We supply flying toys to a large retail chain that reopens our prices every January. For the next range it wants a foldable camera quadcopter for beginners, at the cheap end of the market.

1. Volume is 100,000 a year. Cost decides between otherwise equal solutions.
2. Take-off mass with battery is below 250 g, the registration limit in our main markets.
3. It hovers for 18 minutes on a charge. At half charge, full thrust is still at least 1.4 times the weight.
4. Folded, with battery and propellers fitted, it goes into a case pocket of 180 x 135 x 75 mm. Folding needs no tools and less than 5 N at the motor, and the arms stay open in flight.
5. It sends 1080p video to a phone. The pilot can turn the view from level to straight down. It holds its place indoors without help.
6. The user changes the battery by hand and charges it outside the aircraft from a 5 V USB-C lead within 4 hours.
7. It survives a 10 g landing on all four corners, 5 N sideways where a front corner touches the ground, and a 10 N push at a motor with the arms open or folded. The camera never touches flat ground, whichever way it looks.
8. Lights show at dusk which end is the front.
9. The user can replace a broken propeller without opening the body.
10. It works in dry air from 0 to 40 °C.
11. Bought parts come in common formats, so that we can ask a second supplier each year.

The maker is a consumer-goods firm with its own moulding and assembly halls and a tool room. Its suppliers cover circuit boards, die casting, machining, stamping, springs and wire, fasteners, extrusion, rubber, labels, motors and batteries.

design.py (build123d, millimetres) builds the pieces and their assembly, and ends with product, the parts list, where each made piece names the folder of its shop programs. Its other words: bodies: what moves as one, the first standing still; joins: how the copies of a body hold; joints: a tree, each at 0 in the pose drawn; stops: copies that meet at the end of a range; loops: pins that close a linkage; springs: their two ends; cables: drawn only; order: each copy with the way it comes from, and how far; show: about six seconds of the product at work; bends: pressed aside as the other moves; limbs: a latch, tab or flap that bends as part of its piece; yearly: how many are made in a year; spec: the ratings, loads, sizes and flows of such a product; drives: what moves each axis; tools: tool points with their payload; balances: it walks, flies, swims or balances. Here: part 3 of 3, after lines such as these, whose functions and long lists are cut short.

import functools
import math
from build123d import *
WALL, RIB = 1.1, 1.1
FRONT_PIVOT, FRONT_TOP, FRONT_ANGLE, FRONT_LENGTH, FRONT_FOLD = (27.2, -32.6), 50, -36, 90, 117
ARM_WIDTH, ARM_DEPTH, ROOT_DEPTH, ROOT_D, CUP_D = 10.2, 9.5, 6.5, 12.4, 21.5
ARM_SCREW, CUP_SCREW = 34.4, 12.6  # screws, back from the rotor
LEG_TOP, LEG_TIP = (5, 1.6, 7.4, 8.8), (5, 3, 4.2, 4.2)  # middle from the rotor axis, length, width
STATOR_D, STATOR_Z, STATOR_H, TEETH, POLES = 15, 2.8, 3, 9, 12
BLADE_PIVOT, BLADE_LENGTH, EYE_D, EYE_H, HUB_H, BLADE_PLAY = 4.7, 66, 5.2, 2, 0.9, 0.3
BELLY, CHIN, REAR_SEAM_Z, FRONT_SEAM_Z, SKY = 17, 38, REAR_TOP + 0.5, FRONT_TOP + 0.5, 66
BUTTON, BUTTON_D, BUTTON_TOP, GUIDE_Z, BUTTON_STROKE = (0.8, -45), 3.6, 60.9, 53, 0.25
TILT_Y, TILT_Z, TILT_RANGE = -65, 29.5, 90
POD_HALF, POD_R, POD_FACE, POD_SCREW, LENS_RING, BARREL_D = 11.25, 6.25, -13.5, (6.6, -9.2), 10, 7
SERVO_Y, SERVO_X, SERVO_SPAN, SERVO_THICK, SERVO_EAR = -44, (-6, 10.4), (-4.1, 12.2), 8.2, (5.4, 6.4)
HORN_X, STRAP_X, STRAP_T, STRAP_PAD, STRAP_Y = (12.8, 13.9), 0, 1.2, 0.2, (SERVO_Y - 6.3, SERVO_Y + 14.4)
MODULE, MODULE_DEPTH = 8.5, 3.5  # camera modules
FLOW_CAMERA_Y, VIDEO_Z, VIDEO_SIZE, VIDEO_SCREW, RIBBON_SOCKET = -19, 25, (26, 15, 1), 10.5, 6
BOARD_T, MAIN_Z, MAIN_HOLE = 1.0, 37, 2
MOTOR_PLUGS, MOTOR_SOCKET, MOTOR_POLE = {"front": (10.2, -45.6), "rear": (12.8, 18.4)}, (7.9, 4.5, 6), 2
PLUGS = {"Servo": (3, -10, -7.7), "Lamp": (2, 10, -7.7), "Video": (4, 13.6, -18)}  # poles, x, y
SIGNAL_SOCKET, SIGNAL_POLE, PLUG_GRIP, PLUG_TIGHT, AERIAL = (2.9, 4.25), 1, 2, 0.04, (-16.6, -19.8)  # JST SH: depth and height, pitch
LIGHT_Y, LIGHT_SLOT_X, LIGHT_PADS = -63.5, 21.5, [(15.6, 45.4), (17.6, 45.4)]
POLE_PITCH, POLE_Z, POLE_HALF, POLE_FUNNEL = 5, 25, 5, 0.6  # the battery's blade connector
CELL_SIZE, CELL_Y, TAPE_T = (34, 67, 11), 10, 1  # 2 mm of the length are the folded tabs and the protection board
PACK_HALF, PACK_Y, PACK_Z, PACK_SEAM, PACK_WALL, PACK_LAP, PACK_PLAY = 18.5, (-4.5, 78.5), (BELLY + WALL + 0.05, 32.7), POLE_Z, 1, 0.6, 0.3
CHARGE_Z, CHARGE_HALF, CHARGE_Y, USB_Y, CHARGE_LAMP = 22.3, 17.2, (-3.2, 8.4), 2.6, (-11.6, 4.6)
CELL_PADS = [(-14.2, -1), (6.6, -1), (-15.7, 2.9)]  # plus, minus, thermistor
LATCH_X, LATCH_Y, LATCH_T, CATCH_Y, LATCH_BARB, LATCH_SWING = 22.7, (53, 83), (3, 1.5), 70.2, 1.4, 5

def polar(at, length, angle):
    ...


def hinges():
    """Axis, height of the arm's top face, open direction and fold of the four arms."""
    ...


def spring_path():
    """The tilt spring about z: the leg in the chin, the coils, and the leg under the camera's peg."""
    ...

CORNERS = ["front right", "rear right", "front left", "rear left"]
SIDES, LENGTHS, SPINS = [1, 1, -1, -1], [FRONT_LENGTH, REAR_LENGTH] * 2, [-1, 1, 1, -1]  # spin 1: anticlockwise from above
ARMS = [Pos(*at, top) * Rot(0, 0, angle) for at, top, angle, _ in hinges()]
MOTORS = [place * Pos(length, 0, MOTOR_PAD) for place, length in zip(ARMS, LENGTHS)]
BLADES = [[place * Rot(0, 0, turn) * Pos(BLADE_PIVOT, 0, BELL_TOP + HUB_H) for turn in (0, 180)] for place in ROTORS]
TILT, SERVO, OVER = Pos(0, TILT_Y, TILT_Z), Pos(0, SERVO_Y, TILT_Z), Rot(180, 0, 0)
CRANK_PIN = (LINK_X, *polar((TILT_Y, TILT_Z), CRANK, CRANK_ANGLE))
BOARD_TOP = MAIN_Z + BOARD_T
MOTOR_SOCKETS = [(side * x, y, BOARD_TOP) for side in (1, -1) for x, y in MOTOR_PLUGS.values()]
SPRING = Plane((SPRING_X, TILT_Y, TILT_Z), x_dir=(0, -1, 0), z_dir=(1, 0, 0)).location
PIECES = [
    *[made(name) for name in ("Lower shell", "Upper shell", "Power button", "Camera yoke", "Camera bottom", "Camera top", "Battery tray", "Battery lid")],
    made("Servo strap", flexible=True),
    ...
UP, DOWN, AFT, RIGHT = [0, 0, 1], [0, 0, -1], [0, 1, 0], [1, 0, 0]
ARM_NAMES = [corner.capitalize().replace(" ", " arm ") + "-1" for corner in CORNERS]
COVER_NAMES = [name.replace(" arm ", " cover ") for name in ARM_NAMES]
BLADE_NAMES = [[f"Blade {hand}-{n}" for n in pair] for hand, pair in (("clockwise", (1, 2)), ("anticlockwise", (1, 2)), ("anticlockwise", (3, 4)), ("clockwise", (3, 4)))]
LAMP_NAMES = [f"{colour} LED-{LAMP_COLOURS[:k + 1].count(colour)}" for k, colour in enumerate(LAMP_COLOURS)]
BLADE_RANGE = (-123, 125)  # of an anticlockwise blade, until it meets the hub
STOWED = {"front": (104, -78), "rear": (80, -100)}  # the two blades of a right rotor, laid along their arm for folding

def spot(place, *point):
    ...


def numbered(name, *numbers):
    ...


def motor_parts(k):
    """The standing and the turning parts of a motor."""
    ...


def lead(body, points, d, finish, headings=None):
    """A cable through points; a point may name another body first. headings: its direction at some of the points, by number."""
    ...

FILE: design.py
def motor_leads(k):
    """Three thin-walled 26 AWG leads: down the cup, along the arm's channel, round the hinge's pedestal, and to their plug on the main board. Folding slackens them."""
    (at, top, angle, _), side, length, front, out = hinges()[k], SIDES[k], LENGTHS[k], k % 2 == 0, []
    turn, leaves, arrives = 1 if front else -1, 62, 138  # round the pedestal: the last point on the arm, the first on the body
    for n, (colour, across, up) in enumerate((("red", -0.42, -0.25), ("black", 0, 0.48), ("white", 0.42, -0.25))):
        fan, y, z, radius = (n - 1) * 0.9, 2.9 + across, -3.6 + up, 4.85 + 0.8 * up
        in_arm = [(length - 4.2, fan, 2.9), (length - 4.6, fan, -0.8), (length - 7.8, 1.4 + fan, z), *[(length - back, y, z) for back in (CUP_SCREW, CUP_SCREW + 4, ARM_SCREW, ARM_SCREW + 4)],
                  (16, y - 2.6, z), (8.6, across - 1.2, -3.2 - up), (radius + 0.25, across - 0.2, -6), (*polar((0, 0), radius, leaves), across - 8)]
        points = [(f"{CORNERS[k]} arm", spot(ARMS[k], x, side * turn * y, z)) for x, y, z in in_arm]
        plug_x, plug_y, _ = MOTOR_SOCKETS[k % 2]
        pole = plug_x + (n - 1) * MOTOR_POLE
        way = [(*polar((abs(at[0]), at[1]), radius + 1.3, turn * arrives), top + across - 8)]
        if front:
            way += [(19, at[1] + 2 + up, 42 + across), (14 + fan, at[1] - 2, 44.4 - fan / 2), (pole, plug_y + 5.4, 48.6), (pole, plug_y + 1.6, 49.4)]
        else:
            way += [(28.6, at[1] - 4 + up, 19.8 + across), (24.2 + across, 35 + up, 24.6), (22.6 + across, 32 + up, 34), (18 + fan, plug_y + 9, 44 - fan), (pole, plug_y + 2.8, 49.4)]
        way.append((pole, plug_y, BOARD_TOP + MOTOR_SOCKET[2] + PLUG_GRIP))
        headings = {len(points) - 2: (*polar((0, 0), 0.3, angle + side * turn * 110), -1), len(points) - 1: (*polar((0, 0), 1, angle + side * turn * (leaves + 90)), 0),
                    len(points): (-side, -turn * 0.8, 0), len(points) + len(way) - 1: DOWN}
        out.append(lead("body", points + [(side * x, y, z) for x, y, z in way], 0.8, f"{colour} plastic", headings))
    return out


def loom(body, points, colours, d, across=RIGHT):
    """Wires side by side, which end on the poles of a signal plug; colours: from pole 1 on."""
    places = [n - (len(colours) - 1) / 2 for n in range(len(colours))]
    return [lead(body, [*(tuple(Vector(across) * place * (d + 0.05) + p) for p in points[:-1]), tuple(Vector(RIGHT) * place * SIGNAL_POLE + points[-1])], d, f"{colour} plastic")
            for place, colour in zip(places, colours)]


def body_leads():
    """Servo, video module, light board, the two cameras, the cell and the aerials."""
    plug = {name: (*at, BOARD_TOP + SIGNAL_SOCKET[1] + PLUG_GRIP) for name, (_, *at) in PLUGS.items()}
    video_top, charge_top, cell_z = VIDEO_Z + VIDEO_SIZE[2], CHARGE_Z + BOARD_T, 27.4
    in_pod = [("camera", spot(TILT, 0, y, 0)) for y in (POD_FACE + WALL + MODULE_DEPTH + 0.1, 0, POD_R + 0.6)]
    return [
        *loom("body", [(SERVO_X[0], -33.6, 27), (-11, -33, 27.6), (-17.4, -28, 30.6), (-19.6, -25, 37.4), (-17, -23, 42), (-12.4, -15, 46.4), (-10.4, -9.8, 47), plug["Servo"]], ("white", "red", "black"), 0.6, (0.6, 0.8, 0)),
        *loom("body", [(11.4, -24.6, video_top), (13, -25, 30.4), (18, -25, 33.4), (19.6, -25, 37.6), (17.2, -24, 42), (15.4, -21.6, 46.6), (13.8, -18.8, 46.8), plug["Video"]], ("white", "blue", "red", "black"), 0.55, (0.5, 0.9, 0)),
        *[lead("body", [(x, LIGHT_Y, z), (x - 0.6, -59, z + 0.8), (12 + n, -50, 51), (9 + n, -38, 51.6), (8.5 + n, -20, 48), (plug["Lamp"][0] + n - 0.5, -10, 47.2), (plug["Lamp"][0] + n - 0.5, *plug["Lamp"][1:])], 0.6, finish)
          for n, ((x, z), finish) in enumerate(zip(LIGHT_PADS, ("red plastic", "black plastic")))],
        lead("body", [*in_pod, (1.5, -56, 32.4), (5, -52.6, 33.9), (7.5, -46, 34.4), (7.5, -32, 34.6), (6, -23, 34.4), (4.4, -20.4, 31.8), (2, -23.4, 30), (0, FLOW_CAMERA_Y - RIBBON_SOCKET, video_top + 1.2)], 0.3, "#c8862c plastic"),
        lead("body", [(0, FLOW_CAMERA_Y + y, z) for y, z in ((0, BELLY + WALL + MODULE_DEPTH), (2.5, 23), (7, 23.4), (9, 26), (8.8, 29.4), (6.8, 30), (RIBBON_SOCKET, video_top + 1.2))], 0.3, "#c8862c plastic"),
        *[lead("battery", [(x + lean, CELL_Y, cell_z), (x + lean, 6, cell_z + 1), (x, y + 1.8, cell_z), (x, y, charge_top)], d, finish)
          for (x, y), lean, d, finish in zip(CELL_PADS, (0.2, 0, 0.1), (1.5, 1.5, 0.5), ("red plastic", "black plastic", "white plastic"))],
        # two aerials, a quarter wave long
        lead("body", [(*AERIAL, BOARD_TOP), (-17, -17.6, 41.6), (-21.6, -10, 44), (-24, 7, 44)], 0.6, "grey plastic"),
        lead("body", [(-11, -24.6, video_top), (-11.4, -27.6, 26.6), (-12, -33, 21), (-12, -51, 19)], 0.6, "grey plastic"),
    ]


BODIES = {
    "body": ["Lower shell-1"],
    "camera": ["Camera bottom-1", "Camera top-1", "Front camera-1", *numbered("Camera screw", 1, 2)],
    "servo horn": ["Servo output-1"],
    "tilt link": ["Tilt link-1"],
    "button": ["Power button-1", "Switch plunger-1"],
    "battery": ["Battery tray-1", "Battery lid-1", "Cell tape-1", "Cell-1", "Charge board-1", "Blade socket-1", "USB socket-1"],
}
JOINTS = [
    {"name": "camera tilt", "type": "hinge", "on": "body", "moves": "camera", "at": [0, TILT_Y, TILT_Z], "axis": RIGHT, "range": [0, TILT_RANGE]},
    {"name": "servo", "type": "hinge", "on": "body", "moves": "servo horn", "at": [SERVO_X[1], SERVO_Y, TILT_Z], "axis": RIGHT},
    {"name": "link pin", "type": "hinge", "on": "servo horn", "moves": "tilt link", "at": [HORN_X[0], CRANK_PIN[1] + SERVO_Y - TILT_Y, CRANK_PIN[2]], "axis": RIGHT},
    {"name": "power button", "type": "slide", "on": "body", "moves": "button", "at": [*BUTTON, GUIDE_Z], "axis": DOWN, "range": [0, BUTTON_STROKE], "holds_by": ["Switch plunger-1", "Switch body-1"]},
    {"name": "battery", "type": "slide", "on": "body", "moves": "battery", "at": [0, 30, POLE_Z], "axis": AFT, "range": [0, 85], "comes_out": True,
     "after": {"right latch": LATCH_SWING, "left latch": LATCH_SWING}, "holds_by": ["Battery tray-1", "Lower shell-1"]},
]
STOPS = [{"joint": "battery", "at": 0, "between": ["Battery tray-1", "Lower shell-1"]},
         *[{"joint": "power button", "at": end, "between": ["Switch plunger-1", "Switch body-1"]} for end in (0, BUTTON_STROKE)]]
DRIVES = [{"joint": "camera tilt", "by": ["Servo case-1", "Servo output-1"], "rated": 0.007, "peak": 0.02, "speed": 400}]
STOW = {f"{corner} blade {b}": side * angle for corner, side in zip(CORNERS, SIDES) for b, angle in enumerate(STOWED[corner.split()[0]], 1)}
REAR_FOLDED, FRONT_FOLDED = ({f"{CORNERS[k]} fold": hinges()[k][3] for k in pair} for pair in ((1, 3), (0, 2)))
ARM_STEPS, PROPELLER_STEPS = [], []
SOCKET_NAMES, PLUG_NAMES = ([*numbered(f"Motor {half}", 1, 2, 3, 4), *(f"{name} {half}-1" for name in PLUGS)] for half in ("socket", "plug"))

for k, corner in enumerate(CORNERS):
    (at, top, _, fold), (standing, turning), n = hinges()[k], motor_parts(k), k + 1
    label, cup = ([], [f"Screw-{3 + k}"]) if k % 2 else ([f"Arm label-{k // 2 + 1}"], numbered("Screw", 3 + k, 17 + k // 2))
    motor_screws, blade_screws = numbered("Motor screw", 3 * k + 1, 3 * k + 2, 3 * k + 3), numbered("Blade screw", 2 * k + 1, 2 * k + 2)
    BODIES[f"{corner} arm"] = [ARM_NAMES[k], COVER_NAMES[k], f"Motor ring-{n}", *standing, *motor_screws, f"Arm screw-{n}", *cup, *label]
    BODIES[f"{corner} rotor"] = [*turning, f"Propeller hub-{n}", *blade_screws]
    JOINTS += [{"name": f"{corner} fold", "type": "hinge", "on": "body", "moves": f"{corner} arm", "at": [*at, top - ROOT_DEPTH / 2], "axis": UP, "range": sorted((0, fold)),
                "after": STOW if k % 2 else {**STOW, **REAR_FOLDED}, "lifted": True, "holds_by": [f"Detent spring-{n}", ARM_NAMES[k]]},
               {"name": f"{corner} rotor", "type": "hinge", "on": f"{corner} arm", "moves": f"{corner} rotor", "at": spot(MOTORS[k], 0, 0, STATOR_Z), "axis": UP}]
    STOPS += [{"joint": f"{corner} fold", "at": end, "between": [ARM_NAMES[k], "Lower shell-1"]} for end in (0, fold)]
    # 2.5 mN m per ampere, and 0.36 ohm in all with leads, bridge and a quarter of the cell. The propeller takes 5 mN m at 5,500 rpm and lifts 0.97 N at 8,000.
    # A hover is 5,700 rpm, 2.3 A and two thirds of the throttle; full throttle lifts 0.79 N at 3.7 V, and 0.95 N at 4.2 V (7,900 rpm, 4.3 A): twice the weight. The flight controller's cap of 15 A in all brings that to 0.78 N.
    DRIVES.append({"joint": f"{corner} rotor", "by": [f"Motor stator-{n}", f"Motor magnets-{n}"], "rated": 0.0065, "peak": 0.0105, "speed": 47000})
    for b, place in enumerate(BLADES[k]):
        BODIES[f"{corner} blade {b + 1}"] = [BLADE_NAMES[k][b]]
        JOINTS.append({"name": f"{corner} blade {b + 1}", "type": "hinge", "on": f"{corner} rotor", "moves": f"{corner} blade {b + 1}", "at": spot(place, 0, 0, EYE_H / 2), "axis": UP,
                       "range": sorted(SPINS[k] * end for end in BLADE_RANGE)})
    ARM_STEPS.append({"group": corner, "steps": [
        {"put": [ARM_NAMES[k]]},
        {"put": [f"Motor ring-{n}"], "from": UP, "travel": 10},
        {"put": standing + turning, "from": UP, "travel": 15},
        {"put": motor_screws, "from": DOWN, "travel": 20},
        {"put": [COVER_NAMES[k]], "from": DOWN, "travel": 20},
        {"put": [f"Arm screw-{n}"], "from": UP, "travel": 20},
        {"put": cup, "from": DOWN, "travel": 50},
        *[{"put": label, "from": list(Vector(spot(ARMS[k], 0, -SIDES[k])) - ARMS[k].position), "travel": 15}] * len(label)]})
    PROPELLER_STEPS += [{"put": [f"Propeller hub-{n}"], "from": UP, "travel": 10}, {"put": BLADE_NAMES[k], "from": UP, "travel": 10}, {"put": blade_screws, "from": UP, "travel": 15}]

ORDER = [
    {"put": ["Lower shell-1"]},
    *[{"put": [f"Corner lens-{n}"], "from": [0, -1, 0], "travel": 15} for n in (1, 2)],
    {"put": ["Servo case-1", "Servo output-1"], "from": UP, "travel": 40},
    {"put": ["Servo strap-1"], "from": UP, "travel": 30},
    {"put": numbered("Screw", 9, 10), "from": UP, "travel": 30},
    {"group": "camera", "steps": [
        {"put": ["Camera bottom-1"]},
        {"put": ["Front camera-1"], "from": UP, "travel": 15},
        {"put": ["Camera top-1"], "from": UP, "travel": 15},
        {"put": numbered("Camera screw", 1, 2), "from": UP, "travel": 15},
        {"put": ["Tilt spring-1"], "from": [-1, 0, 0], "travel": 10}]},
    {"put": ["@camera"], "from": DOWN, "travel": 30},
    {"put": ["Tilt link-1"], "in_place": "threaded"},  # hooked into horn and housing while the camera is still free to turn
    {"put": ["Camera yoke-1"], "from": DOWN, "travel": 30},
    {"put": numbered("Screw", 7, 8), "from": UP, "travel": 30},
    {"put": ["Flow camera-1"], "from": UP, "travel": 40},
    {"put": ["Video module-1"], "from": UP, "travel": 35},
    {"put": numbered("Screw", 11, 12), "from": UP, "travel": 35},
    {"put": ["Light bar-1"], "from": UP, "travel": 15},
    {"group": "lights", "steps": [{"put": ["Light board-1"]}, {"put": ["Lamp holder-1"], "from": [0, -1, 0], "travel": 15}, {"put": LAMP_NAMES, "from": [0, -1, 0], "travel": 15}]},
    {"put": ["@lights"], "from": UP, "travel": 20},
    {"group": "main board", "steps": [
        {"put": ["Main board-1"]},
        {"put": ["Barometer-1"], "from": UP, "travel": 10},
        {"put": ["Switch body-1", "Switch plunger-1"], "from": UP, "travel": 10},
        {"put": SOCKET_NAMES, "from": UP, "travel": 10},
        {"put": ["Power button-1"], "from": UP, "travel": 10},
        {"put": ["Blade header-1"], "from": DOWN, "travel": 10},
        {"put": ["Barometer tape-1"], "from": UP, "travel": 10},
        {"put": ["Barometer foam-1"], "from": UP, "travel": 10}]},
    {"put": ["@main board"], "from": UP, "travel": 35},
    {"put": numbered("Screw", 13, 14, 15, 16), "from": UP, "travel": 25},
    *[step for corner, group in zip(CORNERS, ARM_STEPS) for step in (group, {"put": ["@" + corner], "from": UP, "travel": 65})],
    {"put": numbered("Detent spring", 1, 2, 3, 4), "from": UP, "travel": 30},
    {"put": PLUG_NAMES, "from": UP, "travel": 20},
    {"put": ["Upper shell-1"], "from": UP, "travel": 45},
    {"put": [*numbered("Hinge screw", 1, 2, 3, 4), *numbered("Screw", 1, 2)], "from": DOWN, "travel": 35},
    {"put": ["Roof panel-1"], "from": UP, "travel": 15},
    *PROPELLER_STEPS,
    {"group": "battery", "steps": [
        {"put": ["Battery tray-1"]},
        {"put": ["Cell tape-1"], "from": UP, "travel": 15},
        {"put": ["Cell-1"], "from": UP, "travel": 15},
        {"group": "charger", "steps": [{"put": ["Charge board-1"]}, {"put": ["Blade socket-1", "USB socket-1"], "from": UP, "travel": 10}]},
        {"put": ["@charger"], "from": UP, "travel": 15},
        {"put": ["Battery lid-1"], "from": UP, "travel": 15}]},
    {"put": ["@battery"], "from": AFT, "travel": 90},
]

product = {
    "name": "Folding camera quadcopter",
    "yearly": 100000,
    "pieces": {name: entry for group in PIECES for name, entry in group.items()},
    "bodies": BODIES,
    "joins": [
        ["Roof panel-1", "Upper shell-1", "snap"],
        ["Power button-1", "Switch plunger-1", "press"],
        ["Front camera-1", "Camera bottom-1", "glue"],
        ["Flow camera-1", "Lower shell-1", "glue"],
        ["Barometer tape-1", "Main board-1", "glue"],
        ["Barometer foam-1", "Barometer tape-1", "glue"],
        *[[plug, socket, "press"] for plug, socket in zip(PLUG_NAMES, SOCKET_NAMES)],
        ["Battery lid-1", "Battery tray-1", "glue"],  # ABS cement in the lap
        ["Cell tape-1", "Battery tray-1", "glue"],
        ["Cell-1", "Cell tape-1", "glue"],
        *[[f"Corner lens-{n}", "Lower shell-1", "glue"] for n in (1, 2)],
        *[[f"Arm label-{n + 1}", ARM_NAMES[2 * n], "glue"] for n in (0, 1)],
        *[[name, "Light board-1", "solder"] for name in LAMP_NAMES],
        *[[name, "Main board-1", "solder"] for name in ("Blade header-1", "Switch body-1", "Barometer-1", *SOCKET_NAMES)],
        *[[name, "Charge board-1", "solder"] for name in ("Blade socket-1", "USB socket-1")],
    ],
    "joints": JOINTS,
    "stops": STOPS,
    "loops": [{"between": ["tilt link", "camera"], "at": [POD_HALF, *CRANK_PIN[1:]], "axis": RIGHT}],
    "limbs": [{"name": f"{name} latch", "of": "Battery tray-1", "at": [side * (LATCH_X - LATCH_T[0] / 2), LATCH_Y[0], POLE_Z], "axis": [0, 0, side], "range": [0, LATCH_SWING],
               "box": [[min(side * (PACK_HALF + 0.8), side * 26), LATCH_Y[0] + 1, PACK_Z[0]], [max(side * (PACK_HALF + 0.8), side * 26), LATCH_Y[1] + 1, PACK_SEAM + 0.5]]} for name, side in (("right", 1), ("left", -1))],
    "springs": [{"copy": "Tilt spring-1", "from": ["body", spot(SPRING, *spring_path() @ 0)], "to": ["camera", spot(SPRING, *spring_path() @ 1)]}],
    "bends": [[f"Detent spring-{k + 1}", name] for k, name in enumerate(ARM_NAMES)],
    "drives": DRIVES,
    "tools": [{"on": "Front camera-1", "at": [0, TILT_Y + POD_FACE, TILT_Z], "payload_kg": 0}],
    "balances": True,
    # VBAT: the cell, 3.7 V, 7 A in a hover and at most 15 A, where the flight controller caps it, through its protection board, a 20 A fuse, blade socket and header. USB-C (5 V) charges it with 1 A. A shunt on the main board measures the current drawn.
    # VSW: VBAT behind the main switch, which the button closes and the flight controller holds; it feeds bridges, servo, lamps and video. 3V3: switched with it, 0.1 A.
    # Each motor (4.3 A peak): its own bridge on VSW, by a plug and three leads through arm and hinge; the back-EMF gives its position. The stop is by radio or by the button.
    # Servo: a timer output (white), VSW (red) and ground (black), by its three-wire lead. Light board: VSW and a low-side switch, by two wires.
    # Video module: a serial pair (white, blue), VSW (red) and ground (black); it feeds 3.3 V to both cameras by their flat cables. Inertial sensor, barometer and radio: 3V3, on the main board.
    "cables": [*(cable for k in range(4) for cable in motor_leads(k)), *body_leads()],
    "order": ORDER,
    "show": [
        {"light": True, "seconds": 0.3},
        {"move": {**{f"{corner} rotor": 1440 * spin for corner, spin in zip(CORNERS, SPINS)}, "camera tilt": TILT_RANGE}, "seconds": 1.6, "steady": True},
        {"move": {**{f"{corner} rotor": 2520 * spin for corner, spin in zip(CORNERS, SPINS)}, "camera tilt": 0}, "seconds": 1.2, "steady": True},
        *[{"move": step, "seconds": 0.7} for step in (STOW, REAR_FOLDED, FRONT_FOLDED)],
        *[{"move": dict.fromkeys(step, 0), "seconds": 0.5} for step in (FRONT_FOLDED, REAR_FOLDED, STOW)],
    ],
    "spec": {"grams": 175, "volts": 3.7, "watts": 23, "run_hours": 0.3, "loads": [
        *[{"on": f"Motor base-{n}", "newtons": 1, "way": UP} for n in (1, 2)],  # full thrust; the left side is the mirror of the right
        *[{"on": name, "newtons": 5, "way": UP} for name in COVER_NAMES[:2]],  # a landing at 10 g
        {"on": COVER_NAMES[0], "newtons": 5, "way": [-1, 0, 0], "at": spot(ARMS[0], FRONT_LENGTH + LEG_TIP[0], LEG_TIP[1], 1 - FRONT_TOP)},  # a foot that catches as it drifts
        *[{"joint": f"{corner} fold", "newtons": 10} for corner in CORNERS[:2]]]},  # a hand at the motor, against the stops
}
